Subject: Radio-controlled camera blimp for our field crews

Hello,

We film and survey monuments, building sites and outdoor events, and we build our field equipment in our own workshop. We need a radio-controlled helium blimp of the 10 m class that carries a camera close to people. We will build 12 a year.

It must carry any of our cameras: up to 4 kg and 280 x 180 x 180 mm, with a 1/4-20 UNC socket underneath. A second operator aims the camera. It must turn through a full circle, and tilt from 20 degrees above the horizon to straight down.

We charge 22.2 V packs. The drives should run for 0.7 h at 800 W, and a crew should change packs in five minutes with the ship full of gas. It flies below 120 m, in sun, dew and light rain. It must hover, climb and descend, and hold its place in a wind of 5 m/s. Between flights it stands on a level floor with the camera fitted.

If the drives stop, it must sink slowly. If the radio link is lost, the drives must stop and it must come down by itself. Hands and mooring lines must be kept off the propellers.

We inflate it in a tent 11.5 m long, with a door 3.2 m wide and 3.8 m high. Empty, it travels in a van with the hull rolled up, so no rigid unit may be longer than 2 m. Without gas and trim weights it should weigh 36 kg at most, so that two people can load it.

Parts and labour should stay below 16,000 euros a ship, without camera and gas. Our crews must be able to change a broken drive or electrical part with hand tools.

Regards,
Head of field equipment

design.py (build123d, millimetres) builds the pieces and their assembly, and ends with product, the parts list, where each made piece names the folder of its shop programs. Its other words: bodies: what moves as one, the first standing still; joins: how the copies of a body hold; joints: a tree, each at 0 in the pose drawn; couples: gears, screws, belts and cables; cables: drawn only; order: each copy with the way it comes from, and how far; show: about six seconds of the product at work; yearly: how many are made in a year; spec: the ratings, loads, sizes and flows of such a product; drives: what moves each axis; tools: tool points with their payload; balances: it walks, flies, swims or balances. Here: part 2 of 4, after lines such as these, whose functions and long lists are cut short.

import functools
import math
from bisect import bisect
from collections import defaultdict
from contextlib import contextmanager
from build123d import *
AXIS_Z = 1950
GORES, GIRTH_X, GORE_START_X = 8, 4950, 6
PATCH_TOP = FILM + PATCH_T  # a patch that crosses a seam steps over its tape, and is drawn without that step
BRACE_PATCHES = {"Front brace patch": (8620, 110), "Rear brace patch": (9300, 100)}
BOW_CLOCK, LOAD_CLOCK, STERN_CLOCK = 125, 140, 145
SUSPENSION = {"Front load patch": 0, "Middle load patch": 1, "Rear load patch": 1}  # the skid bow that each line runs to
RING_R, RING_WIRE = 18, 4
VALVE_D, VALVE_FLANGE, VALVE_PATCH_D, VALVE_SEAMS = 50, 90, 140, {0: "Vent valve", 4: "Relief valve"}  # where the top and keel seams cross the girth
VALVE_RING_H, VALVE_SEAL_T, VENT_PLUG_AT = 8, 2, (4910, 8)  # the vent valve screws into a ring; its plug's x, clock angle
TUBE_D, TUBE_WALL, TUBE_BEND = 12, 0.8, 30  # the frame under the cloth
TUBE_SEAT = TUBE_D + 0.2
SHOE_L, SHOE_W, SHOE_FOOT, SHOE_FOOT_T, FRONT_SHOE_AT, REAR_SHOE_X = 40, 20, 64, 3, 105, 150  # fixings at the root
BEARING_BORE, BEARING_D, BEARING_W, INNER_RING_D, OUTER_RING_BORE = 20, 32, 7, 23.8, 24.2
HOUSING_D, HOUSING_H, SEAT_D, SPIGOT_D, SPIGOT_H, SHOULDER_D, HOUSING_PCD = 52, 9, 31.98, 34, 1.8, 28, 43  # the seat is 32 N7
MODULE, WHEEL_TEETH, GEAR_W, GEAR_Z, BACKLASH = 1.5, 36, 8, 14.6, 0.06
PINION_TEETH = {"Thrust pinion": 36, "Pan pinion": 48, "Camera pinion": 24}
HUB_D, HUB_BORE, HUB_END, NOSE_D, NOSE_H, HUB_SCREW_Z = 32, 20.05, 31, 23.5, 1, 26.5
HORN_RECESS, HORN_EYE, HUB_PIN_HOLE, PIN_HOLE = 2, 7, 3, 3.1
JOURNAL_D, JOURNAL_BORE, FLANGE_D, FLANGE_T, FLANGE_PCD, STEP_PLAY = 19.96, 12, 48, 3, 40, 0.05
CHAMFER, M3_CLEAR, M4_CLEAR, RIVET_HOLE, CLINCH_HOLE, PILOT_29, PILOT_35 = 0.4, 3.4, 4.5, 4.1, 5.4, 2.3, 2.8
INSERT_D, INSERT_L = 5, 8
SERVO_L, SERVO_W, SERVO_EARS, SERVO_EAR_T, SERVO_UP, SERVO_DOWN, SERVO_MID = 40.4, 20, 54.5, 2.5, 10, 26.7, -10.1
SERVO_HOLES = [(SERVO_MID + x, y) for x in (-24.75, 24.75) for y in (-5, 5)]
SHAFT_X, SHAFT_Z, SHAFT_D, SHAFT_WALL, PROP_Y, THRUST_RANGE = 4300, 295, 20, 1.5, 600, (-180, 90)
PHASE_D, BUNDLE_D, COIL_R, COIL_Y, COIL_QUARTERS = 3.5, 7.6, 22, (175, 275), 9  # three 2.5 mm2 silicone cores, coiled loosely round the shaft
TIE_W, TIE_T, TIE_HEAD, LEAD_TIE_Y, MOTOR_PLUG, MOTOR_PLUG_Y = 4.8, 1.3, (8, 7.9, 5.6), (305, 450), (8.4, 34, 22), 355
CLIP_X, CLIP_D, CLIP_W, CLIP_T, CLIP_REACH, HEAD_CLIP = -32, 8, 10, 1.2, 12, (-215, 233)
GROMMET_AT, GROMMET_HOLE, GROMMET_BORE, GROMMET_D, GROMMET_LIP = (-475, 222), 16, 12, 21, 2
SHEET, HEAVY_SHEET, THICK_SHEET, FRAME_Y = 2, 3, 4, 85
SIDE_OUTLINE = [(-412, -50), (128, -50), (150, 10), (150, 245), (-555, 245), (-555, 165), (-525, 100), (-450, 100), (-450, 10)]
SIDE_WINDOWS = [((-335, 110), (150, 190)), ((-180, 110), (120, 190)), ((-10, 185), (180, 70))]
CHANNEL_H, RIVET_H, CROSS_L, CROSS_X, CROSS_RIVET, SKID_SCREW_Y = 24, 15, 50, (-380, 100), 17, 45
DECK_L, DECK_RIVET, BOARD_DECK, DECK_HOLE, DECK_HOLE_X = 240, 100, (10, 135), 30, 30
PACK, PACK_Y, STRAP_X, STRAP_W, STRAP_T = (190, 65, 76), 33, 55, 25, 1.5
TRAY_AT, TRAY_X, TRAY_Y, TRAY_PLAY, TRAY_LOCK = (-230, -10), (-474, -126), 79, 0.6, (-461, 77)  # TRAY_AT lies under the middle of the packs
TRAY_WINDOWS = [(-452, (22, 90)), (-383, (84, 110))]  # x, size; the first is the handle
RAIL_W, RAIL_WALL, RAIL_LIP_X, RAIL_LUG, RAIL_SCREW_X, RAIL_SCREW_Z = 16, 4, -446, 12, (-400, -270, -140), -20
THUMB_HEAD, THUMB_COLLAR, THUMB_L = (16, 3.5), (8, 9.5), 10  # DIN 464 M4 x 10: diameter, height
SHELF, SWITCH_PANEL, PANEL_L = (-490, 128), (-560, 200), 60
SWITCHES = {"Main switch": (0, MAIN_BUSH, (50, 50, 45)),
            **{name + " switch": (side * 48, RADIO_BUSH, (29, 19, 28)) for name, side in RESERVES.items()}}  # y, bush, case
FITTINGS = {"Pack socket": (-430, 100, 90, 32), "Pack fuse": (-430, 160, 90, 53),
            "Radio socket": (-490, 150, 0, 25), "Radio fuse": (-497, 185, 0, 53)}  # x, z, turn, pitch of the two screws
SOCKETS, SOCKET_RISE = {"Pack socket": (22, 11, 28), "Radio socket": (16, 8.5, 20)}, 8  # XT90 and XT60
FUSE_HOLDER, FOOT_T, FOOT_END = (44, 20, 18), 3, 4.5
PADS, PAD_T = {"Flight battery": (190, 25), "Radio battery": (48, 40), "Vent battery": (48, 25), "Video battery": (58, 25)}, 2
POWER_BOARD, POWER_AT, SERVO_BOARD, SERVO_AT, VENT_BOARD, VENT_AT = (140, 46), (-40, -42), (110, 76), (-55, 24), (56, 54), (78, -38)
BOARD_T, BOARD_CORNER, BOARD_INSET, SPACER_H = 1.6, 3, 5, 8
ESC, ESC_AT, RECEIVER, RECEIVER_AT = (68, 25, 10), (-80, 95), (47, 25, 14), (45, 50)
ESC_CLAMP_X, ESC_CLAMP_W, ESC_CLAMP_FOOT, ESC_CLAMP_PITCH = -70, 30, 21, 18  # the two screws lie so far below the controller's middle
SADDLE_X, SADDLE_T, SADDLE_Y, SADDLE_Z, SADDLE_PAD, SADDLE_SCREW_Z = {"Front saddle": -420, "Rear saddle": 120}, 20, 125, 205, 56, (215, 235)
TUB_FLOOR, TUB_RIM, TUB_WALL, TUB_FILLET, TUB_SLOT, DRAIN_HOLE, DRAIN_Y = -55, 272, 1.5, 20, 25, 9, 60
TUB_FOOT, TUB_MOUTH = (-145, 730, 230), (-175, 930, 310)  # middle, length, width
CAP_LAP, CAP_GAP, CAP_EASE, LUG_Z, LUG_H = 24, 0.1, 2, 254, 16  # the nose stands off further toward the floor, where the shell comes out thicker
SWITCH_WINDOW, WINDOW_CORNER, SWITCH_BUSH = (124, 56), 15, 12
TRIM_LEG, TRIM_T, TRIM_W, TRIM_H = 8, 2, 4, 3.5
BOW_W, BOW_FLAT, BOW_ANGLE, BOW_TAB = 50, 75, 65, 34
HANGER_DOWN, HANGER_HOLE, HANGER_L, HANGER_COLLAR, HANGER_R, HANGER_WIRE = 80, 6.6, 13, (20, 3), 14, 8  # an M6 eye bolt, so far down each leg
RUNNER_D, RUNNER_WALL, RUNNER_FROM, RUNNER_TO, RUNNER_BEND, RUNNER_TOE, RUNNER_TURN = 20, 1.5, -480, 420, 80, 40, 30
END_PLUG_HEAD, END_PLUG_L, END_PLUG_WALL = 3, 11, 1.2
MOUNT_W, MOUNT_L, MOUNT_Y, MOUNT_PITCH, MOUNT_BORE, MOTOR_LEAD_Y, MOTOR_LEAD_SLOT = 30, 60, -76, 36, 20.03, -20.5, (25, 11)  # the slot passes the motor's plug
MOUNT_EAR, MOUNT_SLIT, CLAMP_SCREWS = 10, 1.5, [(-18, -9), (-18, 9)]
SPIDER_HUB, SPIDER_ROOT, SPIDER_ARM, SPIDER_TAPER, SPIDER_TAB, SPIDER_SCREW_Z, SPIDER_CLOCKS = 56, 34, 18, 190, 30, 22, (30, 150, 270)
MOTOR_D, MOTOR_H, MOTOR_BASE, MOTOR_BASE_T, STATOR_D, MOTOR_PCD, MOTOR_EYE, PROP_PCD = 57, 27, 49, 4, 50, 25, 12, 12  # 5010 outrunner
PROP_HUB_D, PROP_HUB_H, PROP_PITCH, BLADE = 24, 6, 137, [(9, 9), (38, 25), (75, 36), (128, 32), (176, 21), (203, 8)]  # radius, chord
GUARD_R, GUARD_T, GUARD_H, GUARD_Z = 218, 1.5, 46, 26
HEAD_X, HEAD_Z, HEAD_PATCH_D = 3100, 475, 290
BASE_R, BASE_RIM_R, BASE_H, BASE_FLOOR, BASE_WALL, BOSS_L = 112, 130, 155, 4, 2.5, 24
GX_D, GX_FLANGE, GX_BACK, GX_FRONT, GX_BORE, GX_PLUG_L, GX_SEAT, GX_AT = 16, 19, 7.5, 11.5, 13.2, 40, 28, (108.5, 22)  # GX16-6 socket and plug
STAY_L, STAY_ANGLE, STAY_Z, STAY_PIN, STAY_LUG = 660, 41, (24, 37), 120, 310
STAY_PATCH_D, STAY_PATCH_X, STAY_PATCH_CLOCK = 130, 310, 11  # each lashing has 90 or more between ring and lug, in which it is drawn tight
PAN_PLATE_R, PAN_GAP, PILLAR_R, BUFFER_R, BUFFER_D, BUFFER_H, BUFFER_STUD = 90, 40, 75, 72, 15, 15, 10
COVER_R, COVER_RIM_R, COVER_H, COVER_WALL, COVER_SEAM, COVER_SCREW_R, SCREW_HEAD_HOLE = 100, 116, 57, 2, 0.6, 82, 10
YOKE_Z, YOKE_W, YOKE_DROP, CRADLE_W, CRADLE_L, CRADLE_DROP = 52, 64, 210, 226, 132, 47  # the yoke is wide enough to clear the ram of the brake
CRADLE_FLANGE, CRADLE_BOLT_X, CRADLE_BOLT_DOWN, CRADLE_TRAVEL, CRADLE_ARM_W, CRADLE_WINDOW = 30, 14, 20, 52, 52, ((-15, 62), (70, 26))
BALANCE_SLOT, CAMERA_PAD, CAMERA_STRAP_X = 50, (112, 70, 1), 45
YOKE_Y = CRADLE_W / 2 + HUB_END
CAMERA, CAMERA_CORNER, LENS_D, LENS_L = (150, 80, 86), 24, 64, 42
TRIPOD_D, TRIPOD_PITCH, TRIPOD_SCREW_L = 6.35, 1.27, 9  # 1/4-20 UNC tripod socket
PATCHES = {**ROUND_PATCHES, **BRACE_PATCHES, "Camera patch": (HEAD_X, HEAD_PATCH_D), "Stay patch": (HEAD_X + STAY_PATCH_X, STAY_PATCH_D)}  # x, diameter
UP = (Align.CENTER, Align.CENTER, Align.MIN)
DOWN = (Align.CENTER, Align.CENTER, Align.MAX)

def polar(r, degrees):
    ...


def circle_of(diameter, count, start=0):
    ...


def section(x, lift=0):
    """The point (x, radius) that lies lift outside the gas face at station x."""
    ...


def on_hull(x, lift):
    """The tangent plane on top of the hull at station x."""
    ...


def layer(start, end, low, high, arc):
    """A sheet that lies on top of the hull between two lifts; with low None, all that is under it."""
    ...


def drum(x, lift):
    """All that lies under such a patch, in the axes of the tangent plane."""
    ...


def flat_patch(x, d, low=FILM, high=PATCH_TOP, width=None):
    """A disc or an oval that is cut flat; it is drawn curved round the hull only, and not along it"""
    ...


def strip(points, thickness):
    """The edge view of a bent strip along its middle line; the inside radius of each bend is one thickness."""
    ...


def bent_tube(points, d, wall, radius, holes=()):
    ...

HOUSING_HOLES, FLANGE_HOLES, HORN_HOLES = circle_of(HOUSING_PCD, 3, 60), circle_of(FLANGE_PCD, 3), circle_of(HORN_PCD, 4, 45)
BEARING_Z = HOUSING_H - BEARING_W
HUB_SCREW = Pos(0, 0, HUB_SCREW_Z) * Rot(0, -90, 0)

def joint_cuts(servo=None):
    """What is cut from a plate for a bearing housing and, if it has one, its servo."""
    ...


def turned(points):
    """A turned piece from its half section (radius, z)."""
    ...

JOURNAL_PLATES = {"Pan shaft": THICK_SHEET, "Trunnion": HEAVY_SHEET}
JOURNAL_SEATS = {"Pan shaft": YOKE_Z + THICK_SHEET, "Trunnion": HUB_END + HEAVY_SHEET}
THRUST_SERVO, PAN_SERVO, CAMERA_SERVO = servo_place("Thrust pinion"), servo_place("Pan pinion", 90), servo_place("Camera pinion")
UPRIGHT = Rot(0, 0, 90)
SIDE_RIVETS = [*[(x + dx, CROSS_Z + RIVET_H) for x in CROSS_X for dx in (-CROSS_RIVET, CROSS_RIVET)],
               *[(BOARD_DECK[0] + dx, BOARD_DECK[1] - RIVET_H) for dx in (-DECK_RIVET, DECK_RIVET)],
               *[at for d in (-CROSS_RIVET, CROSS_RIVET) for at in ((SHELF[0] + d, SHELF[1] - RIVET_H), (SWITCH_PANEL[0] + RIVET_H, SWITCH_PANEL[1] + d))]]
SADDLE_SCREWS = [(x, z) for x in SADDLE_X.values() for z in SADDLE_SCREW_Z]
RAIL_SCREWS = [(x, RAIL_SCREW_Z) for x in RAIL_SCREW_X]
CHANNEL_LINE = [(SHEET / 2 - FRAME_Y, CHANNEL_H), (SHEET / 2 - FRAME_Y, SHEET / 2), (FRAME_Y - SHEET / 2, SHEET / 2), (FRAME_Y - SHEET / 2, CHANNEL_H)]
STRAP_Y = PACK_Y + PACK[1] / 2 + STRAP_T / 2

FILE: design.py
def board_holes(size, at=(0, 0)):
    return [(at[0] + i * (size[0] / 2 - BOARD_INSET), at[1] + j * (size[1] / 2 - BOARD_INSET)) for i in (-1, 1) for j in (-1, 1)]


BOARD_POSTS = board_holes(POWER_BOARD, POWER_AT) + board_holes(SERVO_BOARD, SERVO_AT) + board_holes(VENT_BOARD, VENT_AT)


def side_plate_outline():
    with BuildSketch() as plate:
        Polygon(*SIDE_OUTLINE, align=None)
        fillet(plate.vertices(), 8)
        for at, size in SIDE_WINDOWS:
            with Locations(at):
                RectangleRounded(*size, 20, mode=Mode.SUBTRACT)
        add(UPRIGHT * joint_cuts(THRUST_SERVO), mode=Mode.SUBTRACT)
        with Locations(*SIDE_RIVETS):
            Circle(RIVET_HOLE / 2, mode=Mode.SUBTRACT)
        with Locations(*SADDLE_SCREWS, *RAIL_SCREWS):
            Circle(4 / 2, mode=Mode.SUBTRACT)
        for name, (x, z, turn, pitch) in FITTINGS.items():
            with Locations(Pos(x, z) * Rot(0, 0, turn)):
                if name in SOCKETS:
                    RectangleRounded(SOCKETS[name][0] + 0.6, SOCKETS[name][1] + 0.6, 1, mode=Mode.SUBTRACT)
                with GridLocations(pitch, 0, 2, 1):
                    Circle(M3_CLEAR / 2, mode=Mode.SUBTRACT)
        with Locations(*[(x, z - CLIP_REACH) for x, z in ((CLIP_X, ESC_AT[1]), HEAD_CLIP)]):
            Circle(M4_CLEAR / 2, mode=Mode.SUBTRACT)
        with Locations((ESC_CLAMP_X, ESC_AT[1] - ESC_CLAMP_FOOT)), GridLocations(ESC_CLAMP_PITCH, 0, 2, 1):
            Circle(M3_CLEAR / 2, mode=Mode.SUBTRACT)
        with Locations(GROMMET_AT):
            Circle(GROMMET_HOLE / 2, mode=Mode.SUBTRACT)
    return plate.sketch


def make_side_plate():
    with BuildPart() as plate:
        extrude(side_plate_outline(), amount=SHEET)
    return plate.part


def channel(length, rivet_x, cuts):
    with BuildPart() as piece:
        extrude(Plane.YZ * strip(CHANNEL_LINE, SHEET), amount=length / 2, both=True)
        extrude(cuts, amount=SHEET, mode=Mode.SUBTRACT)
        with Locations((-rivet_x, 0, RIVET_H), (rivet_x, 0, RIVET_H)):
            Cylinder(RIVET_HOLE / 2, 3 * FRAME_Y, rotation=(90, 0, 0), mode=Mode.SUBTRACT)
    return piece.part


def cross_cuts(d):
    with BuildSketch() as cuts, Locations((0, -SKID_SCREW_Y), (0, SKID_SCREW_Y)):
        Circle(d / 2)
    return cuts.sketch


def deck_cuts():
    """The deck is fitted flanges down."""
    with BuildSketch() as cuts:
        with Locations(*[(x, -y) for x, y in BOARD_POSTS]):
            Circle(M3_CLEAR / 2)
        with Locations((DECK_HOLE_X, 0)):
            Circle(DECK_HOLE / 2)
        with Locations((SERVO_AT[0], -SERVO_AT[1]), (POWER_AT[0], -POWER_AT[1] - 6)):
            RectangleRounded(60, 26, 10)
    return cuts.sketch


def panel_cuts():
    with BuildSketch() as cuts:
        for y, bush, _ in SWITCHES.values():
            with Locations((0, y)):
                Circle(bush / 2 + 0.25)
    return cuts.sketch


def make_switch_panel():
    return channel(PANEL_L, CROSS_RIVET, panel_cuts())


def make_cross_member():
    """Two carry the skids; a third, flanges down, is the shelf of the radio and vent batteries."""
    return channel(CROSS_L, CROSS_RIVET, cross_cuts(CLINCH_HOLE))


def make_deck():
    return channel(DECK_L, DECK_RIVET, deck_cuts())


def tray_outline():
    """Both flight packs are strapped to it on the bench; its ears stop short of the rails' lips."""
    with BuildSketch() as tray:
        half = [(TRAY_X[0], FRAME_Y), (RAIL_LIP_X - 2, FRAME_Y), (RAIL_LIP_X - 2, TRAY_Y), (TRAY_X[1] - 20, TRAY_Y), (TRAY_X[1], TRAY_Y - 4)]
        Polygon(*[(x, -y) for x, y in half], *half[::-1], align=None)
        fillet(tray.vertices(), 2)
        with Locations((TRAY_AT[0], 0)), GridLocations(2 * STRAP_X, 2 * STRAP_Y, 2, 2):
            SlotCenterToCenter(STRAP_W + 1, 2 * STRAP_T + 1, mode=Mode.SUBTRACT)
        for x, size in TRAY_WINDOWS:
            with Locations((x, 0)):
                RectangleRounded(*size, 10, mode=Mode.SUBTRACT)
        with Locations((TRAY_LOCK[0], 0)), GridLocations(0, 2 * TRAY_LOCK[1], 1, 2):
            Circle(M4_CLEAR / 2, mode=Mode.SUBTRACT)
    return tray.sketch


def make_battery_tray():
    with BuildPart() as tray:
        extrude(tray_outline(), amount=SHEET)
    return tray.part


def make_rail(side):
    """The tray runs in its groove to the closed rear end; a thumb screw clamps it on the open ledge in front."""
    ledge, roof, inner = TRAY_AT[1] - SHEET, TRAY_AT[1] + TRAY_PLAY, Plane.XZ.offset(RAIL_W - FRAME_Y)
    front, rear, foot = TRAY_X[0], TRAY_X[1] + RAIL_WALL, RAIL_SCREW_Z - RAIL_LUG / 2
    with BuildPart() as rail:
        with BuildSketch(inner):
            Polygon((front, ledge - RAIL_WALL), (rear, ledge - RAIL_WALL), (rear, roof + RAIL_WALL), (RAIL_LIP_X, roof + RAIL_WALL),
                    (RAIL_LIP_X, ledge), (front, ledge), align=None)
            with Locations(*[(x, foot) for x in (TRAY_LOCK[0], *RAIL_SCREW_X)]):
                RectangleRounded(RAIL_LUG + 2, ledge - foot - 1, 3, align=(Align.CENTER, Align.MIN))
        extrude(amount=-RAIL_W)
        with BuildSketch(inner):
            Polygon((RAIL_LIP_X, ledge), (TRAY_X[1], ledge), (TRAY_X[1], roof), (RAIL_LIP_X + 8, roof), (RAIL_LIP_X, roof + 2), align=None)
        extrude(amount=FRAME_Y - RAIL_W - TRAY_Y - TRAY_PLAY, mode=Mode.SUBTRACT)
        with Locations(*[Plane((x, FRAME_Y, z), z_dir=(0, 1, 0)) for x, z in RAIL_SCREWS]):
            Hole(PILOT_35 / 2, RAIL_W)
        with Locations((*TRAY_LOCK, ledge)):
            Hole(INSERT_D / 2, ledge - foot)
        if side < 0:
            mirror(about=Plane.XZ, mode=Mode.REPLACE)
    return rail.part


def under_hull(x, z, solid):
    """A solid that was drawn on top of the hull, as seen from a piece whose origin lies below the belly at x and z."""
    return Pos(-x, 0, AXIS_Z - z) * Rot(180, 0, 0) * solid


TUB_LEAN = math.atan((TUB_MOUTH[2] - TUB_FOOT[2]) / 2 / (TUB_RIM - TUB_FLOOR))


def flank(z, inset):
    """Half the gondola's width at a height."""
    return TUB_FOOT[2] / 2 + (z - TUB_FLOOR) * math.tan(TUB_LEAN) - inset


def on_flank(side, x, inset):
    """The frame of a screw that goes square through the shell into a saddle's lug."""
    out = Vector(0, side * math.cos(TUB_LEAN), -math.sin(TUB_LEAN))
    return Plane(Vector(x, side * flank(LUG_Z, 0), LUG_Z) - out * inset * math.cos(TUB_LEAN), x_dir=(1, 0, 0), z_dir=out).location


HOOK_TOP = PATCH_TOP + PAD_T


def saddle_layer(name, low, high):
    x = SHAFT_X + SADDLE_X[name]
    return layer(x - SADDLE_PAD / 2, x + SADDLE_PAD / 2, low, high, math.degrees(2 * (SADDLE_Y + 4) / section(x).Y))


def make_saddle_pad(name):
    return saddle_layer(name, PATCH_TOP, HOOK_TOP)


def make_saddle(name):
    """Joins the side plates under the belly; its lugs steady the shell's rim."""
    x, top = SHAFT_X + SADDLE_X[name], LUG_Z - LUG_H / 2
    half = [(FRAME_Y, SADDLE_Z), (FRAME_Y, top), *[(flank(z, TUB_WALL), z) for z in (top, top + LUG_H)], (SADDLE_Y, top + LUG_H + 4), (SADDLE_Y, TUB_RIM + 30)]
    with BuildPart() as saddle:
        with BuildSketch(Plane.YZ):
            Polygon(*half, *[(-y, z) for y, z in half[::-1]], align=None)
            with Locations((0, top - 8)), GridLocations(64, 0, 2, 1):
                RectangleRounded(56, 50, 10, mode=Mode.SUBTRACT)
        extrude(amount=SADDLE_T / 2, both=True)
        add(under_hull(x, SHAFT_Z, saddle_layer(name, HOOK_TOP - 1, HOOK_TOP + 3)))
        add(under_hull(x, SHAFT_Z, layer(x - SADDLE_PAD, x + SADDLE_PAD, None, HOOK_TOP, 20)), mode=Mode.SUBTRACT)
        for side in (-1, 1):
            with Locations(*[Plane((0, side * FRAME_Y, z), z_dir=(0, side, 0)) for z in SADDLE_SCREW_Z]):
                Hole(PILOT_35 / 2, 14)
            with Locations(on_flank(side, 0, TUB_WALL)):
                Hole(INSERT_D / 2, INSERT_L + 2)
    return saddle.part


def tub_slice(*levels):
    """The gondola's shape between two levels, each a height and how far it lies inside the shell's outer face."""
    with BuildPart() as body:
        for z, inset in levels:
            t = (z - TUB_FLOOR) / (TUB_RIM - TUB_FLOOR)
            x, length, width = (a + (b - a) * t for a, b in zip(TUB_FOOT, TUB_MOUTH))
            with BuildSketch(Plane.XY.offset(z)), Locations((x, 0)):
                SlotOverall(length - 2 * inset, width - 2 * inset)
        loft(ruled=True)
    return body.part


def tub_body(inset, above=0, ease=0):
    """The gondola's outer shape, or the room inside it; at the floor it is larger by ease."""
    with BuildPart() as body:
        add(tub_slice((TUB_FLOOR + inset - ease, inset - ease), (TUB_RIM + above, inset)))
        fillet(body.edges().group_by(Axis.Z)[0], TUB_FILLET - inset + ease)
    return body.part


TUB_HOLES = [*[(x, y, M4_CLEAR) for x in CROSS_X for y in (-SKID_SCREW_Y, SKID_SCREW_Y)], *[(0, y, DRAIN_HOLE) for y in (-DRAIN_Y, DRAIN_Y)]]
CAP_X, CAP_INSET = SADDLE_X["Front saddle"], -CAP_GAP - TUB_WALL
CAP_END, CAP_SEAT = CAP_X + CAP_LAP / 2, CAP_INSET - CAP_EASE * (TUB_RIM - LUG_Z) / (TUB_RIM - TUB_FLOOR)
SIDE_TRIM_X = (CAP_END + 2, -TUB_SLOT / 2)


def make_gondola_shell():
    """Slotted to its rim, so that it drops off the rigged frame, past the tilt shaft and the motor leads."""
    with BuildPart() as shell:
        add(tub_body(0))
        add(tub_body(TUB_WALL, 1), mode=Mode.SUBTRACT)
        with BuildSketch(Plane.XZ), Locations((0, TUB_RIM)):
            SlotCenterToCenter(2 * TUB_RIM, TUB_SLOT, rotation=90)
        extrude(amount=TUB_MOUTH[2], both=True, mode=Mode.SUBTRACT)
        for x, y, d in TUB_HOLES:
            with Locations((x, y, TUB_FLOOR)):
                Cylinder(d / 2, 4 * TUB_WALL, mode=Mode.SUBTRACT)
        with Locations(*[on_flank(side, x, -TUB_WALL) for x in SADDLE_X.values() for side in (-1, 1)]):
            Hole(M4_CLEAR / 2, 10)
        split(bisect_by=Plane.YZ.offset(CAP_X - CAP_LAP / 2))
    return shell.part


def make_gondola_nose():
    """Laps over the shell's open front, with a window to the switches; two screws free it, and bare the battery tray and the two small packs."""
    with BuildPart() as nose:
        add(tub_body(CAP_INSET, 0, CAP_EASE))
        add(tub_body(-CAP_GAP, 1, CAP_EASE), mode=Mode.SUBTRACT)
        with Locations(*[on_flank(side, CAP_X, CAP_SEAT) for side in (-1, 1)]):
            Cylinder(M4_CLEAR / 2, 4 * TUB_WALL, mode=Mode.SUBTRACT)
        with BuildSketch(Plane.YZ.offset(CAP_X)), Locations((0, SWITCH_PANEL[1])):
            RectangleRounded(*SWITCH_WINDOW, WINDOW_CORNER)
        extrude(amount=-TUB_MOUTH[2], mode=Mode.SUBTRACT)
        split(bisect_by=Plane.YZ.offset(CAP_END), keep=Keep.BOTTOM)
    return nose.part


def rim_trim(inset, start, end, side=Align.CENTER):
    """A length of the rubber bead that keeps the rim's edge off the envelope."""
    low, top = TUB_RIM - TRIM_LEG, TUB_RIM + TRIM_H
    with BuildPart() as trim:
        add(tub_slice((low, inset - TRIM_T), (top, inset - TRIM_T)))
        add(tub_slice((low, inset), (TUB_RIM, inset)), mode=Mode.SUBTRACT)
        add(tub_slice((TUB_RIM, inset + TRIM_W), (top, inset + TRIM_W)), mode=Mode.SUBTRACT)
        fillet(trim.edges().group_by(Axis.Z)[-1], TRIM_T)
        with Locations((start, 0, TUB_RIM)):
            Box(end - start, 2 * TUB_MOUTH[2], 4 * TRIM_LEG, align=(Align.MIN, side, Align.CENTER), mode=Mode.INTERSECT)
    return trim.part


def make_nose_trim():
    return rim_trim(CAP_INSET, -TUB_MOUTH[1], CAP_END)


def make_side_trim():
    return rim_trim(0, *SIDE_TRIM_X, Align.MIN)


def make_tail_trim():
    return rim_trim(0, TUB_SLOT / 2, TUB_MOUTH[1])


RUNNER_Z = RUNNER_D / 2 - SHAFT_Z
BOW_FOOT = RUNNER_Z - TUB_FLOOR - 9
BOW_Y = BOW_FLAT - (BOW_FOOT + BOW_TAB + THICK_SHEET / 2) / math.tan(math.radians(BOW_ANGLE))
BOW_HALF = [(BOW_FLAT, -THICK_SHEET / 2), (BOW_Y, BOW_FOOT + BOW_TAB), (BOW_Y, BOW_FOOT)]
BOW_LINE = [*[(-y, z) for y, z in BOW_HALF[::-1]], *BOW_HALF]
BOW_LEG = Vector(0, 1, 0).rotate(Axis.X, -BOW_ANGLE)
HANGER = Plane(Vector(0, *BOW_HALF[0]) + BOW_LEG * HANGER_DOWN, x_dir=(1, 0, 0), z_dir=BOW_LEG.rotate(Axis.X, 90)).offset(THICK_SHEET / 2).location
HANGERS = {side: Rot(0, 0, 90 - 90 * side) * HANGER for side in (-1, 1)}
RUNNER_Y = BOW_Y + (THICK_SHEET + RUNNER_D) / 2
TOE = polar(RUNNER_TOE + RUNNER_BEND / 2, RUNNER_TURN)
RUNNER_LINE = [Vector(RUNNER_FROM - TOE.X, TOE.Y), Vector(RUNNER_FROM, 0), Vector(RUNNER_TO, 0), Vector(RUNNER_TO + TOE.X, TOE.Y)]


def make_skid_bow():
    """Also the sling in which the gondola sits: the suspension lines end on its legs."""
    with BuildPart() as bow:
        extrude(Plane.YZ * strip(BOW_LINE, THICK_SHEET), amount=BOW_W / 2, both=True)
        extrude(cross_cuts(M4_CLEAR), amount=-THICK_SHEET, mode=Mode.SUBTRACT)
        with Locations((0, 0, RUNNER_Z - TUB_FLOOR)):
            Cylinder(M4_CLEAR / 2, 3 * BOW_Y, rotation=(90, 0, 0), mode=Mode.SUBTRACT)
        with Locations(*HANGERS.values()):
            Hole(HANGER_HOLE / 2, 2 * THICK_SHEET)
    return bow.part


HANGER_EYE = HANGER_R + HANGER_WIRE / 2


def make_eye_bolt():
    with BuildPart() as bolt:
        Cylinder(6 / 2, HANGER_L, align=DOWN)
        Cylinder(HANGER_COLLAR[0] / 2, HANGER_COLLAR[1], align=UP)
        with Locations((0, 0, HANGER_EYE + 0.2)):
            Torus(HANGER_R, HANGER_WIRE / 2, rotation=(90, 0, 0))
    return bolt.part


def make_skid_runner():
    return bent_tube(RUNNER_LINE, RUNNER_D, RUNNER_WALL, RUNNER_BEND, [((x, 0), M4_CLEAR) for x in CROSS_X])


def make_end_plug(d, wall):
    bore = d / 2 - wall
    with BuildPart() as end:
        Cylinder(d / 2, END_PLUG_HEAD, align=UP)
        fillet(end.edges().sort_by(Axis.Z)[-1], 2)
        Cylinder(bore, END_PLUG_L, align=DOWN)  # its soft ribs are drawn squeezed smooth
        Cylinder(bore - END_PLUG_WALL, END_PLUG_L, align=DOWN, mode=Mode.SUBTRACT)
    return end.part


SHAFT_END = PROP_Y + MOUNT_Y + MOUNT_L / 2 + 4
MOUNT_BOLTS = [MOUNT_Y - MOUNT_PITCH / 2, MOUNT_Y + MOUNT_PITCH / 2]


def make_tilt_shaft():
    with BuildPart() as shaft:
        with BuildSketch(Plane.XZ):
            Circle(JOURNAL_D / 2)
            Circle(SHAFT_D / 2 - SHAFT_WALL, mode=Mode.SUBTRACT)
        extrude(amount=SHAFT_END, both=True)
        chamfer(shaft.edges().filter_by(GeomType.CIRCLE).group_by(SortBy.RADIUS)[-1], CHAMFER)
        for side in (-1, 1):
            with Locations(*[(0, side * (PROP_Y + y), 0) for y in MOUNT_BOLTS]):
                Cylinder(4.1 / 2, 2 * SHAFT_D, mode=Mode.SUBTRACT)
            with Locations((0, side * (FRAME_Y - HUB_SCREW_Z), 0)):
                Cylinder(PIN_HOLE / 2, 2 * SHAFT_D, mode=Mode.SUBTRACT)
    return shaft.part


def make_grommet():
    """A bush with one flange, so that it slides in from outside; z = 0 is the plate's outer face."""
    with BuildPart() as grommet:
        with Locations((0, 0, GROMMET_LIP / 2)):
            Cylinder(GROMMET_D / 2, GROMMET_LIP)
        fillet(grommet.edges(), 0.4 * GROMMET_LIP)
        Cylinder(GROMMET_HOLE / 2, SHEET + GROMMET_LIP, align=DOWN)
        Hole(GROMMET_BORE / 2)
        fillet(grommet.edges(Select.LAST).filter_by(GeomType.CIRCLE), 0.2 * GROMMET_LIP)
    return grommet.part


def make_lead_clip():
    """A P-clip round a lead that runs along y."""
    with BuildPart() as clip:
        with BuildSketch(Plane.XZ):
            Rectangle(CLIP_REACH + CLIP_W / 2, 2 * CLIP_T, align=Align.MIN)
            with Locations((0, CLIP_D / 2 + CLIP_T)):
                Circle(CLIP_D / 2 + CLIP_T)
                Circle(CLIP_D / 2, mode=Mode.SUBTRACT)
        extrude(amount=CLIP_W / 2, both=True)
        with Locations((CLIP_REACH, 0)):
            Cylinder(M4_CLEAR / 2, CLIP_W, mode=Mode.SUBTRACT)
    return clip.part


ESC_CLAMP_SIDE, ESC_CLAMP_TOP = (ESC[1] + 1 + SHEET) / 2, ESC[2] + SHEET / 2
ESC_CLAMP_LINE = [(-ESC_CLAMP_SIDE, 4), (-ESC_CLAMP_SIDE, ESC_CLAMP_TOP), (ESC_CLAMP_SIDE, ESC_CLAMP_TOP),
                  (ESC_CLAMP_SIDE, SHEET / 2), (ESC_CLAMP_FOOT + 6, SHEET / 2)]


def make_controller_clamp():
    """Hooks over a speed controller and presses it on the side plate; x points to its foot."""
    with BuildPart() as clamp:
        extrude(Plane.XZ * strip(ESC_CLAMP_LINE, SHEET), amount=ESC_CLAMP_W / 2, both=True)
        with Locations((ESC_CLAMP_FOOT, 0)), GridLocations(0, ESC_CLAMP_PITCH, 1, 2):
            Cylinder(M3_CLEAR / 2, 3 * SHEET, mode=Mode.SUBTRACT)
    return clamp.part


def make_tie(holds_plug):
    """A cable tie round the tilt shaft and either the motor's lead or its plug."""
    with BuildSketch() as held:
        Circle(JOURNAL_D / 2)
        with Locations((JOURNAL_D / 2, 0)):
            if holds_plug:
                RectangleRounded(MOTOR_PLUG[0], MOTOR_PLUG[2], 1, align=(Align.MIN, Align.CENTER))
            else:
                Circle(BUNDLE_D / 2, align=(Align.MIN, Align.CENTER))
        make_hull()
    with BuildPart() as tie:
        extrude(Plane.XZ * offset(held.sketch, TIE_T, mode=Mode.PRIVATE), amount=TIE_W / 2, both=True)
        with Locations((-JOURNAL_D / 2, 0)):
            Box(*TIE_HEAD, rotation=(0, -90, 0), align=UP)
        extrude(Plane.XZ * held.sketch, amount=TIE_W, both=True, mode=Mode.SUBTRACT)
    return tie.part


def make_motor_plug():
    with BuildPart() as pair:
        with BuildSketch(Plane.XZ):
            RectangleRounded(MOTOR_PLUG[0], MOTOR_PLUG[2], 1, align=(Align.MIN, Align.CENTER))
        extrude(amount=MOTOR_PLUG[1] / 2, both=True)
    return pair.part


def make_motor_mount():
    """A slit clamp: two screws in its ear draw it shut on the shaft. The spider's bolts pass through the shaft, and clock the pod."""
    with BuildPart() as mount:
        with BuildSketch():
            with Locations((-MOUNT_EAR / 2, 0)):
                Rectangle(MOUNT_W + MOUNT_EAR, MOUNT_L)
            with GridLocations(0, MOUNT_PITCH, 1, 2):
                Circle(4.1 / 2, mode=Mode.SUBTRACT)
            with Locations(*CLAMP_SCREWS):
                Circle(4 / 2, mode=Mode.SUBTRACT)
        extrude(amount=MOUNT_W / 2, both=True)
        with Locations(Plane.XZ.offset(MOUNT_L / 2), Plane.ZX.offset(MOUNT_L / 2)):
            CounterSinkHole(MOUNT_BORE / 2, MOUNT_BORE / 2 + 0.5, MOUNT_L, 90)
        Box(MOUNT_W, MOUNT_L, MOUNT_SLIT, align=(Align.MAX, Align.CENTER, Align.CENTER), mode=Mode.SUBTRACT)
        with Locations(*CLAMP_SCREWS):
            Cylinder(M4_CLEAR / 2, MOUNT_W, align=DOWN, mode=Mode.SUBTRACT)
    return mount.part


TAB_R = math.sqrt(GUARD_R ** 2 - (SPIDER_ARM / 2) ** 2) - THICK_SHEET / 2
ARM_LINE = [(0, THICK_SHEET / 2), (TAB_R, THICK_SHEET / 2), (TAB_R, SPIDER_TAB)]
MOTOR_HOLES, PROP_HOLES = circle_of(MOTOR_PCD, 4, 45), circle_of(PROP_PCD, 2)


def spider_hub():
    neck = [(SPIDER_HUB / 2, 0), (SPIDER_HUB / 2, MOUNT_BOLTS[1]), (MOUNT_W / 2, MOUNT_Y - MOUNT_L / 2)]
    with BuildSketch() as hub:
        Circle(SPIDER_HUB / 2)
        Polygon(*[(-x, y) for x, y in neck], *neck[::-1], align=None)
        with Locations(*[Rot(0, 0, clock) for clock in SPIDER_CLOCKS]):
            Polygon((0, -SPIDER_ROOT / 2), (SPIDER_TAPER, -SPIDER_ARM / 2), (SPIDER_TAPER, SPIDER_ARM / 2), (0, SPIDER_ROOT / 2), align=None)
    return hub.sketch


def spider_cuts():
    with BuildSketch() as cuts:
        Circle(MOTOR_EYE / 2)
        with Locations(*MOTOR_HOLES):
            Circle(M3_CLEAR / 2)
        with Locations(*[(0, y) for y in MOUNT_BOLTS]):
            Circle(M4_CLEAR / 2)
        with Locations((0, MOTOR_LEAD_Y)):  # the leads leave the motor's base downward, away from the bell
            RectangleRounded(*MOTOR_LEAD_SLOT, 2)
    return cuts.sketch


def make_motor_spider():
    """Carries the motor, and the guard on three arms."""
    with BuildPart() as spider:
        extrude(spider_hub(), amount=THICK_SHEET)
        for clock in SPIDER_CLOCKS:
            extrude(Rot(0, 0, clock) * (Plane.XZ * strip(ARM_LINE, THICK_SHEET)), amount=SPIDER_ARM / 2, both=True)
            with Locations(Plane(polar(TAB_R, clock) + Vector(0, 0, SPIDER_SCREW_Z), z_dir=polar(1, clock))):
                Cylinder(M3_CLEAR / 2, 2 * THICK_SHEET, mode=Mode.SUBTRACT)
        extrude(spider_cuts(), amount=THICK_SHEET, mode=Mode.SUBTRACT)
    return spider.part


GUARD_SCREW_Z = MOUNT_W / 2 + SPIDER_SCREW_Z - GUARD_Z


def make_guard_ring():
    with BuildPart() as guard:
        Cylinder(GUARD_R + GUARD_T, GUARD_H, align=UP)
        Hole(GUARD_R)
        with Locations(*[Plane(polar(GUARD_R, clock) + Vector(0, 0, GUARD_SCREW_Z), z_dir=polar(1, clock)) for clock in SPIDER_CLOCKS]):
            Cylinder(M3_CLEAR / 2, 6 * GUARD_T, mode=Mode.SUBTRACT)
    return guard.part


def make_motor_stator():
    with BuildPart() as stator:
        Cylinder(MOTOR_BASE / 2, MOTOR_BASE_T, align=UP)
        Cylinder(10, MOTOR_H - 7, align=UP)
        with Locations((0, 0, MOTOR_H / 2)):
            Cylinder(STATOR_D / 2, 12)
            with PolarLocations(0.42 * STATOR_D, 12):
                Box(0.3 * STATOR_D, 2, 12, mode=Mode.SUBTRACT)
        with Locations(*MOTOR_HOLES):
            Cylinder(3 / 2, MOTOR_BASE_T, align=UP, mode=Mode.SUBTRACT)
        Hole(5.05)
    return stator.part


def make_motor_bell():
    with BuildPart() as bell:
        add(turned([(0, 0.5), (5, 0.5), (5, MOTOR_H - 6.5), (9, MOTOR_H - 6.5), (9, MOTOR_H - 3), (STATOR_D / 2 + 0.3, MOTOR_H - 3),
                    (STATOR_D / 2 + 0.3, MOTOR_BASE_T + 0.5), (MOTOR_D / 2, MOTOR_BASE_T + 0.5), (MOTOR_D / 2, MOTOR_H - 2), (MOTOR_D / 2 - 1, MOTOR_H - 1),
                    (9, MOTOR_H - 1), (9, MOTOR_H), (2, MOTOR_H), (2, MOTOR_H + 5), (0, MOTOR_H + 5)]))
        with Locations((0, 0, MOTOR_H)):
            with PolarLocations(17.5, 6):
                Hole(6, 4)
            with Locations(*PROP_HOLES):
                Hole(3 / 2, 5.5)
    return bell.part


def make_propeller(hand):
    with BuildPart() as blade:
        for radius, chord in BLADE:
            pitch = min(math.degrees(math.atan(PROP_PITCH / (2 * math.pi * radius))), 16)
            with BuildSketch(Plane.XZ.offset(radius)), Locations((0, PROP_HUB_H / 2)):
                Ellipse(chord / 2, 0.5 + 1.6 * (1 - radius / BLADE[-1][0]), rotation=hand * pitch)
        loft()
    with BuildPart() as propeller:
        Cylinder(PROP_HUB_D / 2, PROP_HUB_H, align=UP)
        with PolarLocations(0, 2):
            add(blade.part)
        Hole(2.05)
        with Locations(*PROP_HOLES):
            Hole(3.2 / 2)
    return propeller.part


def make_box(length, width, height):
    with BuildPart() as box:
        Box(length, width, height, align=UP)
        chamfer(box.edges().filter_by(Axis.X), min(2, height / 6))
    return box.part


def make_battery_strap():
    height = SHEET + PAD_T + PACK[2]
    with BuildPart() as strap:
        with BuildSketch(Plane.YZ), Locations((0, height / 2 - SHEET)):
            RectangleRounded(2 * STRAP_Y + STRAP_T, height + 2 * STRAP_T, 2)
            Rectangle(2 * STRAP_Y - STRAP_T, height, mode=Mode.SUBTRACT)
        extrude(amount=STRAP_W / 2, both=True)
    return strap.part


def make_board(size):
    with BuildPart() as board:
        with BuildSketch():
            RectangleRounded(*size, BOARD_CORNER)
            with Locations(*board_holes(size)):
                Circle(3.2 / 2, mode=Mode.SUBTRACT)
        extrude(amount=BOARD_T)
    return board.part


def make_switch(name, lever):
    """A panel switch; z = 0 is the panel's inner face, and the lever points to -z."""
    _, bush, case = SWITCHES[name]
    with BuildPart() as switch:
        Box(*case, align=UP)
        Cylinder(bush / 2, SWITCH_BUSH, align=DOWN)
        with Locations((0, 0, -SWITCH_BUSH)):
            Box(*lever, align=DOWN)  # its lever is drawn fixed
    return switch.part


def foot(name, width):
    pitch = FITTINGS[name][3]
    with BuildSketch() as flange:
        RectangleRounded(pitch + 2 * FOOT_END, width, 3)
        with GridLocations(pitch, 0, 2, 1):
            Circle(M3_CLEAR / 2, mode=Mode.SUBTRACT)
    return flange.sketch


def make_socket(name):
    """A panel socket; z = 0 is the panel's face, and the plug comes from +z."""
    length, width, depth = SOCKETS[name]
    with BuildPart() as socket:
        extrude(foot(name, width + 4), amount=FOOT_T)
        with BuildSketch(Plane.XY.offset(SOCKET_RISE)):
            RectangleRounded(length, width, 1)
        extrude(amount=-depth)
        with BuildSketch(Plane.XY.offset(SOCKET_RISE)) as mouth:
            Rectangle(length - 2, width - 2)
            chamfer(mouth.vertices().group_by(Axis.X)[0], 2.5)  # the key
        extrude(amount=-10, mode=Mode.SUBTRACT)
    return socket.part


def make_fuse_holder(name):
    with BuildPart() as holder:
        extrude(foot(name, FUSE_HOLDER[1]), amount=FOOT_T)
        Box(*FUSE_HOLDER, align=UP)
    return holder.part


# ---------------------------------------------------------------- camera head
PILLARS, BUFFERS = [polar(PILLAR_R, angle) for angle in (60, 120, 240, 300)], circle_of(2 * BUFFER_R, 4, 45)
COVER_SCREWS = [polar(COVER_SCREW_R, angle) for angle in (30, 150, 210, 330)]
BASE_Z = HEAD_Z + SHEET + BUFFER_H
STAYS = [Pos(0, 0, z) * Rot(0, 0, turn * STAY_ANGLE) * Rot(-90, 0, 0) for z, turn in zip(STAY_Z, (1, -1))]
STAY_HOLES = (-STAY_LUG, STAY_PIN, STAY_LUG)
CAMERA_STRAP_Y = (CAMERA[1] + STRAP_T) / 2
YOKE_TOP = YOKE_DROP - THICK_SHEET / 2
YOKE_LINE = [(side * (YOKE_Y + THICK_SHEET / 2), z) for side, z in ((-1, 0), (-1, YOKE_TOP), (1, YOKE_TOP), (1, 0))]
CRADLE_TOP = HEAVY_SHEET - CRADLE_DROP
CRADLE_LINE = [(side * (CRADLE_W - 3 * HEAVY_SHEET) / 2, CRADLE_TOP - down)
               for side, down in ((-1, CRADLE_FLANGE), (-1, HEAVY_SHEET / 2), (1, HEAVY_SHEET / 2), (1, CRADLE_FLANGE))]
CRADLE_BOLT_Z = CRADLE_TOP - CRADLE_BOLT_DOWN
GX = Plane.YZ.offset(GX_AT[0]).location * Pos(0, GX_AT[1])


def cheek(y):
    """The joint frame on an upright plate whose inner face lies at y: x up, z toward the middle."""
    return Plane((0, y, 0), x_dir=(0, 0, 1), z_dir=(0, -y, 0))


def over_head(lift):
    return under_hull(HEAD_X, BASE_Z, on_hull(HEAD_X, 0) * drum(HEAD_X, lift))


def make_head_base():
    """Hangs on two crossed stays, whose lashings draw its rim against the belly."""
    with BuildPart() as base:
        Cylinder(BASE_R, BASE_H, align=UP)
        with BuildPart() as rim:
            Cylinder(BASE_RIM_R, BASE_H, align=UP)
            add(over_head(HOOK_TOP + 3), mode=Mode.INTERSECT)
        with Locations((0, 0, BASE_FLOOR)):
            Cylinder(BASE_R - BASE_WALL, BASE_H, align=UP, mode=Mode.SUBTRACT)
        add(over_head(HOOK_TOP), mode=Mode.SUBTRACT)
        with Locations(*STAYS):
            with GridLocations(2 * BASE_RIM_R - BOSS_L, 0, 2, 1):
                Box(BOSS_L, SHOE_W, SHOE_W)
            with Locations((STAY_PIN, 0)):
                Cylinder(M3_CLEAR / 2, SHOE_W, mode=Mode.SUBTRACT)
            for end in (-1, 1):
                with Locations(Pos(end * BASE_RIM_R, 0) * Rot(0, end * 90, 0)):
                    CounterSinkHole(TUBE_SEAT / 2, TUBE_SEAT / 2 + 0.6, BOSS_L, 90)
        with BuildSketch():
            RectangleRounded(180, 76, 20)  # room for the pan servo and the cables
            with Locations(*BUFFERS):
                Circle(M4_CLEAR / 2)
        extrude(amount=BASE_FLOOR, mode=Mode.SUBTRACT)
        with Locations(GX):  # a flat seat for the supply's socket
            Cylinder(GX_SEAT / 2, BASE_WALL, align=UP)
            with Locations((0, 0, BASE_WALL)):
                Cylinder(GX_SEAT / 2, BASE_WALL, align=UP, mode=Mode.SUBTRACT)
            Cylinder(GX_D / 2 + 0.15, 4 * BASE_WALL, mode=Mode.SUBTRACT)
    return base.part

def make_head_socket():
    """z = 0 is the wall's inner face; its pins and key are left out"""
    rim, flange = GX_D / 2, GX_FLANGE / 2
    return turned([(0, -GX_BACK), (rim, -GX_BACK), (rim, -2.5), (flange, -2.5), (flange, 0), (rim, 0), (rim, GX_FRONT), (GX_BORE / 2, GX_FRONT), (GX_BORE / 2, 1), (0, 1)])


def make_head_plug():
    """In the socket's axes; its ring and body are drawn as one"""
    sleeve, ring, mouth = GX_BORE / 2 - 0.15, GX_FLANGE / 2, BASE_WALL + 2.2
    return turned([(0, 1), (sleeve, 1), (sleeve, GX_FRONT), (GX_D / 2, GX_FRONT), (GX_D / 2, mouth), (ring, mouth), (ring, GX_FRONT + 3.5), (ring - 1, GX_FRONT + 3.5),
                   (ring - 1, GX_PLUG_L - 11), (5.5, GX_PLUG_L - 8), (5.5, GX_PLUG_L), (0, GX_PLUG_L)])


def make_head_pad():
    with BuildPart() as pad:
        add(flat_patch(HEAD_X, 2 * BASE_RIM_R, PATCH_TOP, HOOK_TOP))
        Hole(BASE_R - BASE_WALL)
    return pad.part


def make_head_stay():
    with BuildPart() as stay:
        with BuildSketch(Plane.YZ):
            Circle(TUBE_D / 2)
            Circle(TUBE_D / 2 - TUBE_WALL, mode=Mode.SUBTRACT)
        extrude(amount=STAY_L / 2, both=True)
        with Locations(*[(x, 0) for x in STAY_HOLES]):
            Cylinder(M3_CLEAR / 2, 2 * TUBE_D, mode=Mode.SUBTRACT)
    return stay.part


def pan_plate_outline():
    with BuildSketch() as plate:
        Circle(PAN_PLATE_R)
        add(joint_cuts(PAN_SERVO), mode=Mode.SUBTRACT)
        with Locations(*PILLARS, *BUFFERS):
            Circle(M4_CLEAR / 2, mode=Mode.SUBTRACT)
        with Locations(*COVER_SCREWS):  # clinch nuts in the lower plate, eyes for the safety lanyards in the upper one
            Circle(CLINCH_HOLE / 2, mode=Mode.SUBTRACT)
        with Locations((0, -58), (-52, 0)):
            Circle(15, mode=Mode.SUBTRACT)
    return plate.sketch


def make_pan_plate():
    with BuildPart() as plate:
        extrude(pan_plate_outline(), amount=SHEET)
    return plate.part


def make_head_cover():
    """One of two halves, which come off sideways."""
    with BuildPart() as cover:
        Cone(COVER_R, COVER_RIM_R, COVER_H, align=UP)
        fillet(cover.edges().sort_by(Axis.Z)[0], 5)
        offset(amount=-COVER_WALL, openings=cover.faces().sort_by(Axis.Z)[-1], kind=Kind.INTERSECTION)
        Hole(HOUSING_D / 2 + 2)
        for holes, d in ((COVER_SCREWS, M4_CLEAR), (PILLARS, SCREW_HEAD_HOLE)):
            with Locations(*holes):
                Cylinder(d / 2, 3 * COVER_WALL, mode=Mode.SUBTRACT)
        split(bisect_by=Plane.ZX.offset(COVER_SEAM / 2))
    return cover.part


def make_yoke():
    with BuildPart() as yoke:
        extrude(Plane.YZ * strip(YOKE_LINE, THICK_SHEET), amount=YOKE_W / 2, both=True)
        for y, servo in ((-YOKE_Y, CAMERA_SERVO), (YOKE_Y, None)):
            with Locations(cheek(y)):
                Cylinder(YOKE_W / 2, THICK_SHEET, align=DOWN)
            extrude(cheek(y) * joint_cuts(servo), amount=-THICK_SHEET, mode=Mode.SUBTRACT)
        extrude(Pos(0, 0, YOKE_DROP) * flange_cuts(NOSE_D), amount=-THICK_SHEET, mode=Mode.SUBTRACT)
    return yoke.part


def flange_cuts(neck=BEARING_BORE):
    with BuildSketch() as cuts:
        Circle(neck / 2 + 0.1)
        with Locations(*FLANGE_HOLES):
            Circle(M3_CLEAR / 2)
    return cuts.sketch


def table_cuts():
    """The long slot balances the camera fore and aft; a narrow camera's strap goes through the short ones."""
    with BuildSketch() as cuts:
        SlotCenterToCenter(BALANCE_SLOT, TRIPOD_D + 0.45)
        with Locations((CAMERA_STRAP_X, 0)), GridLocations(0, 2 * CAMERA_STRAP_Y, 1, 2):
            SlotCenterToCenter(STRAP_W + 1, 2 * STRAP_T + 1)
        (x, y), size = CRADLE_WINDOW
        with Locations((x, -y), (x, y)):
            RectangleRounded(*size, 10)
    return cuts.sketch


def cradle_flange_cuts():
    """Two bolt holes, and the slot for a wide camera's strap."""
    with BuildSketch() as cuts:
        with GridLocations(2 * CRADLE_BOLT_X, 0, 2, 1):
            Circle(M4_CLEAR / 2)
        with Locations((CAMERA_STRAP_X, 0)):
            SlotCenterToCenter(STRAP_W + 1, 2 * STRAP_T + 1)
    return cuts.sketch


def make_cradle():
    """The camera's table, drawn at the top of its travel."""
    with BuildPart() as cradle:
        extrude(Plane.YZ * strip(CRADLE_LINE, HEAVY_SHEET), amount=CRADLE_L / 2, both=True)
        extrude(Pos(0, 0, -CRADLE_DROP) * table_cuts(), amount=HEAVY_SHEET, mode=Mode.SUBTRACT)
        extrude(Pos(0, 0, CRADLE_BOLT_Z) * (Plane.XZ * cradle_flange_cuts()), amount=CRADLE_W, both=True, mode=Mode.SUBTRACT)
    return cradle.part


def cradle_arm_outline():
    """x runs up. The table slides down the slots until the centre of a camera up to 190 high lies on the axis."""
    middle = CRADLE_BOLT_Z - CRADLE_TRAVEL / 2
    with BuildSketch() as arm:
        Rectangle(CRADLE_TRAVEL - CRADLE_BOLT_Z + 10, CRADLE_ARM_W, align=(Align.MAX, Align.CENTER))
        fillet(arm.vertices().group_by(Axis.X)[0], 8)
        Circle(CRADLE_ARM_W / 2)
        add(flange_cuts(), mode=Mode.SUBTRACT)
        with Locations((middle, 0)), GridLocations(0, 2 * CRADLE_BOLT_X, 1, 2):
            SlotCenterToCenter(CRADLE_TRAVEL, M4_CLEAR, mode=Mode.SUBTRACT)
    return arm.sketch


def make_cradle_arm():
    with BuildPart() as arm:
        extrude(cradle_arm_outline(), amount=HEAVY_SHEET)
    return arm.part


def camera_pad_outline():
    with BuildSketch() as pad:
        RectangleRounded(*CAMERA_PAD[:2], 8)
        SlotCenterToCenter(BALANCE_SLOT, TRIPOD_D + 0.45, mode=Mode.SUBTRACT)
    return pad.sketch


def make_camera_pad():
    with BuildPart() as pad:
        extrude(camera_pad_outline(), amount=CAMERA_PAD[2])
    return pad.part


def make_camera_strap():
    """z = 0 is the camera's foot."""
    low = -CAMERA_PAD[2] - HEAVY_SHEET
    with BuildPart() as strap:
        for grow, mode in ((STRAP_T, Mode.ADD), (0, Mode.SUBTRACT)):
            with BuildSketch(Plane.YZ) as loop:
                with Locations((0, (CAMERA[2] + low) / 2)):
                    Rectangle(CAMERA[1] + 2 * grow, CAMERA[2] - low + 2 * grow)
                fillet(loop.vertices().group_by(Axis.Y)[-1], CAMERA_CORNER + grow)
            extrude(amount=STRAP_W / 2, both=True, mode=mode)
    return strap.part


def make_camera():
    with BuildPart() as camera:
        with Locations((LENS_L / 3, 0, 0)):
            Box(*CAMERA, align=UP)
        fillet(camera.edges().filter_by(Axis.X).group_by(Axis.Z)[-1], CAMERA_CORNER)
        with Locations(Plane((LENS_L / 3 - CAMERA[0] / 2, 0, CAMERA[2] / 2), z_dir=(-1, 0, 0))):
            Cylinder(LENS_D / 2, LENS_L, align=UP)
            with Locations((0, 0, LENS_L)):
                Cone(LENS_D / 3, LENS_D / 2 - 3, 10, align=DOWN, mode=Mode.SUBTRACT)
        Cylinder(TRIPOD_D / 2, 8, align=UP, mode=Mode.SUBTRACT)
    return camera.part


def make_video_transmitter():
    with BuildPart() as sender:
        Box(30, 50, 12, align=UP)
        with Locations((0, 25, 7)):
            Cylinder(4, 110, rotation=(-90, 0, 0), align=UP)  # whip aerial
    return sender.part


def make_buffer():
    with BuildPart() as buffer:
        Cylinder(BUFFER_D / 2, BUFFER_H, align=UP)
        with Locations((0, 0, BUFFER_H / 2)):
            Cylinder(4 / 2, BUFFER_H + 2 * BUFFER_STUD)
    return buffer.part


# ---------------------------------------------------------------- fasteners
def make_screw(d, length, head_d, head_h):
    with BuildPart() as screw:
        Cylinder(head_d / 2, head_h, align=UP)
        chamfer(screw.edges().group_by(Axis.Z)[-1], head_h / 2)
        Cylinder(d / 2, length, align=DOWN)
    return screw.part


def make_thumb_screw():
    with BuildPart() as screw:
        Cylinder(4 / 2, THUMB_L, align=DOWN)
        Cylinder(THUMB_COLLAR[0] / 2, THUMB_COLLAR[1], align=UP)
        with Locations((0, 0, THUMB_COLLAR[1])):
            Cylinder(THUMB_HEAD[0] / 2, THUMB_HEAD[1], align=DOWN)  # its knurl is left out
    return screw.part


def make_insert():
    with BuildPart() as insert:
        Cylinder(INSERT_D / 2, INSERT_L, align=DOWN)
        Hole(4 / 2)
    return insert.part


def make_hexagon(d, flats, height):
    with BuildPart() as nut:
        with BuildSketch():
            RegularPolygon(flats / 2, 6, major_radius=False)
            Circle(d / 2, mode=Mode.SUBTRACT)
        extrude(amount=height)
    return nut.part


def make_clinch_nut():
    with BuildPart() as nut:
        Cylinder(7.9 / 2, 2, align=UP)
        Cylinder(CLINCH_HOLE / 2, 0.9, align=DOWN)
        Hole(4 / 2)
    return nut.part


def make_rivet():
    with BuildPart() as rivet:
        Cylinder(4 / 2, 2 * SHEET, align=DOWN)
        with Locations(Pos(0, 0, 0), Pos(0, 0, -2 * SHEET) * Rot(180, 0, 0)):
            Cone(3.5, 1.2, 2.2, align=UP)
    return rivet.part


# ---------------------------------------------------------------- places and order of assembly
# Every screw in tapped metal is set with medium thread locker; the other bolts have nylon-insert nuts.
places, bodies, joins, benches = defaultdict(list), {"hull": []}, [], [[]]
FLIP, X, Y, Z = Rot(180, 0, 0), Vector(1, 0, 0), Vector(0, 1, 0), Vector(0, 0, 1)


def point(frame, *at):
    return (frame * Pos(*at)).position


def heading(frame, way):
    return point(frame, *way) - frame.position


def listed(v):
    return [round(c, 4) for c in v]


def place(piece, where, body="hull"):
    places[piece].append(where)
    name = f"{piece}-{len(places[piece])}"
    bodies.setdefault(body, []).append(name)
    return name


def put(names, frame, way=Z, travel=60):
    benches[-1].append({"put": names, "from": listed(heading(frame, way).normalized()), "travel": travel})


def put_along(name, *moves):
    benches[-1].append({"put": [name], "path": list(moves)})


def fit(piece, where, way=Z, travel=60, body="hull", to=(), by="glue"):
    """Places a copy, brings it in from way (in its own axes), and joins it."""
    name = place(piece, where, body)
    put([name], where, way, travel)
    joins.extend([name, other, by] for other in to)
    return name


def fit_all(piece, frame, spots, way=Z, travel=30, body="hull"):
    """Several copies that go in side by side."""
    names = [place(piece, frame * (at if isinstance(at, Location) else Pos(*at)), body) for at in spots]
    put(names, places[piece][-1], way, travel)
    return names


@contextmanager
def group(name, frame=Location(), way=Z, travel=100):
    """What is fitted inside is built aside, and then goes on as one."""
    benches.append([])
    yield
    steps = benches.pop()
    benches[-1].append({"group": name, "steps": steps})
    put(["@" + name], frame, way, travel)


def clock(angle):
    return Pos(0, 0, AXIS_Z) * Rot(angle, 0, 0)


def fit_bearing(joint, plate, body, turning):
    with group(f"bearing unit {len(places['Bearing housing']) + 1}", joint, Z, 12):
        housing = fit("Bearing housing", joint, body=body)
        rings = [place("Bearing outer ring", joint * Pos(0, 0, BEARING_Z), body), place("Bearing inner ring", joint * Pos(0, 0, BEARING_Z), turning)]
        put(rings, joint, Z, 12)
    joins.append([rings[0], housing, "press"])
    fit_all("Screw M3x10", joint * Pos(0, 0, -plate) * FLIP, HOUSING_HOLES, body=body)
    return rings[1]


def fit_servo(joint, servo, plate, kind, pinion, body, turning):
    """A servo in its window, with the pinion on its horn; gives case, output and pinion."""
    at = joint * servo
    teeth = joint * Pos(servo.position) * Rot(0, 0, 180 / PINION_TEETH[pinion])
    pair = [place(kind + " case", at, body), place(kind + " output", teeth, turning)]
    put(pair, at, Z, 35)
    fit_all("Screw M3x12", at * Pos(0, 0, SERVO_EAR_T), SERVO_HOLES, body=body)
    fit_all("Lock nut M3", at * Pos(0, 0, -plate), [Pos(*hole) * FLIP for hole in SERVO_HOLES], body=body)
    gear = fit(pinion, teeth * Pos(0, 0, GEAR_Z), travel=12, body=turning)
    fit_all("Screw M3x10", teeth * Pos(0, 0, GEAR_Z + GEAR_W), HORN_HOLES, body=turning)
    return *pair, gear


def bolt_flange(joint, journal, body):
    """The nuts slide in from the side, and the screws come through the journal's flange."""
    for hole in FLANGE_HOLES:
        fit("Lock nut M3", joint * Pos(hole + Z * (JOURNAL_SEATS[journal] - JOURNAL_PLATES[journal])) * FLIP, Vector(hole.X, -hole.Y), 20, body)
    fit_all("Screw M3x12", joint * Pos(0, 0, JOURNAL_SEATS[journal] + FLANGE_T), FLANGE_HOLES, travel=15, body=body)


def pin_hub(joint, body, screw="Screw M3x10"):
    """The screw fills its hole in the hub and works in shear; it is only drawn snug on the acetal."""
    fit(screw, joint * HUB_SCREW * Pos(0, 0, HUB_D / 2), travel=120, body=body)


def fit_battery(piece, where, on, body="hull"):
    """A pad is a mated pair of hook and loop tapes, each stuck to its own piece; they part by hand."""
    pad = fit(piece + " pad", where, travel=10, body=body, to=[on])
    return fit(piece, where * Pos(0, 0, PAD_T), body=body, to=[pad])


def pin_through(seats, grip=SHOE_W):
    """Bolts that work as shear pins through a tube, and are only drawn snug."""
    for seat in seats:
        fit("Screw M3x25", seat * Pos(0, 0, grip / 2), travel=30)
        fit("Lock nut M3", seat * Pos(0, 0, -grip / 2) * FLIP, travel=10)


def wrap(piece, where, round_it, how, by, body="hull"):
    """Cloth, straps and ties, which are put round what they hold."""
    name = place(piece, where, body)
    benches[-1].append({"put": [name], "in_place": how})
    joins.extend([name, other, by] for other in round_it)


def fit_ring(frame, patch, toward=None):
    """A ring under a webbing loop that is sewn to the patch, in line with what pulls on it; gives the point where the line is tied."""
    pull = point(frame.inverse(), *toward) - Z * RING_WIRE / 2 if toward else X
    frame = frame * Rot(0, 0, math.degrees(math.atan2(pull.Y, pull.X)))
    ring = frame * Pos(-0.8, 0, RING_WIRE / 2) * Rot(0, -math.degrees(math.asin(pull.Z / pull.length)), 0) * Pos(RING_R, 0)
    put([place("Ring", ring)], frame, Z, 20)
    fit("Webbing loop", frame, travel=20, to=[patch], by="sew")
    return point(ring, RING_R + RING_WIRE / 2, 0, 0)


GONDOLA, BASE = Pos(SHAFT_X, 0, SHAFT_Z), Pos(HEAD_X, 0, BASE_Z)
hangers = {(bow, side): GONDOLA * Pos(x, 0, TUB_FLOOR) * HANGERS[side] for bow, x in enumerate(CROSS_X) for side in (-1, 1)}
lugs = {(end, side): BASE * STAYS[end * side < 0] * Pos(end * STAY_LUG, 0) for end in (-1, 1) for side in (-1, 1)}

# The envelope: butt seams, radio-frequency welded under tapes. Each gore takes its patches while it still lies open.
GORE_STEP, LAST_SEAM = 360 / GORES, 3
ANCHORS = [*[("Bow patch", PATCHES["Bow patch"][0], 180 + side * (180 - BOW_CLOCK), Vector(PATCHES["Bow patch"][0], 0, 0), side) for side in (-1, 1)],
           *[(name, PATCHES[name][0], 180 + side * (180 - LOAD_CLOCK), point(hangers[bow, side], 0, 0, HANGER_EYE), side)
             for name, bow in SUSPENSION.items() for side in (-1, 1)],
           *[(name, x, angle, None, angle) for name, (x, _) in BRACE_PATCHES.items() for angle in (0, 120, 240)],
           *[("Stay patch", HEAD_X + end * STAY_PATCH_X, 180 + side * STAY_PATCH_CLOCK, lug.position, (end, side))
             for (end, side), lug in lugs.items()]]  # piece, x, clock angle, where its line leads, which one
fore, aft, crosses, ties, doublers = {}, {}, {}, {}, {}


def under(x, angle):
    """The gore that a patch lies on, or the two if it crosses their seam."""
    gores, k = fore if x < GIRTH_X else aft, int(angle / GORE_STEP)
    return [gores[k], gores[(k - 1) % GORES]] if angle % GORE_STEP == 0 else [gores[k]]


def fit_patch(piece, x, angle):
    return fit(piece, clock(angle) * on_hull(x, 0).location, travel=20, to=under(x, angle), by="weld")


def fit_plug(piece, x, angle, lift, on):
    """The harness's half is stuck down, and the other half pulls out."""
    seat = clock(angle) * on_hull(x, lift).location
    fit(piece, seat, travel=30, to=on)
    return seat


def fit_seam(k):
    for piece, x in (("Fore seam tape", 0), ("Aft seam tape", GIRTH_X)):
        fit(piece, clock(k * GORE_STEP), travel=20, to=under(x, k * GORE_STEP), by="weld")
    if k in VALVE_SEAMS:
        seat = clock(k * GORE_STEP) * on_hull(GIRTH_X, 0).location
        patch = fit("Valve patch", seat, travel=20, to=[*under(0, k * GORE_STEP), *under(GIRTH_X, k * GORE_STEP)], by="weld")
        seat *= Pos(0, 0, PATCH_TOP)
        if VALVE_SEAMS[k] == "Vent valve":  # it unscrews for repair
            ring = fit("Valve ring", seat, to=[patch])
            fit("Valve seal", seat * Pos(0, 0, VALVE_RING_H), travel=20, to=[ring])
            fit("Vent valve", seat * Pos(0, 0, VALVE_RING_H + VALVE_SEAL_T))
        else:
            fit("Relief valve", seat, to=[patch])
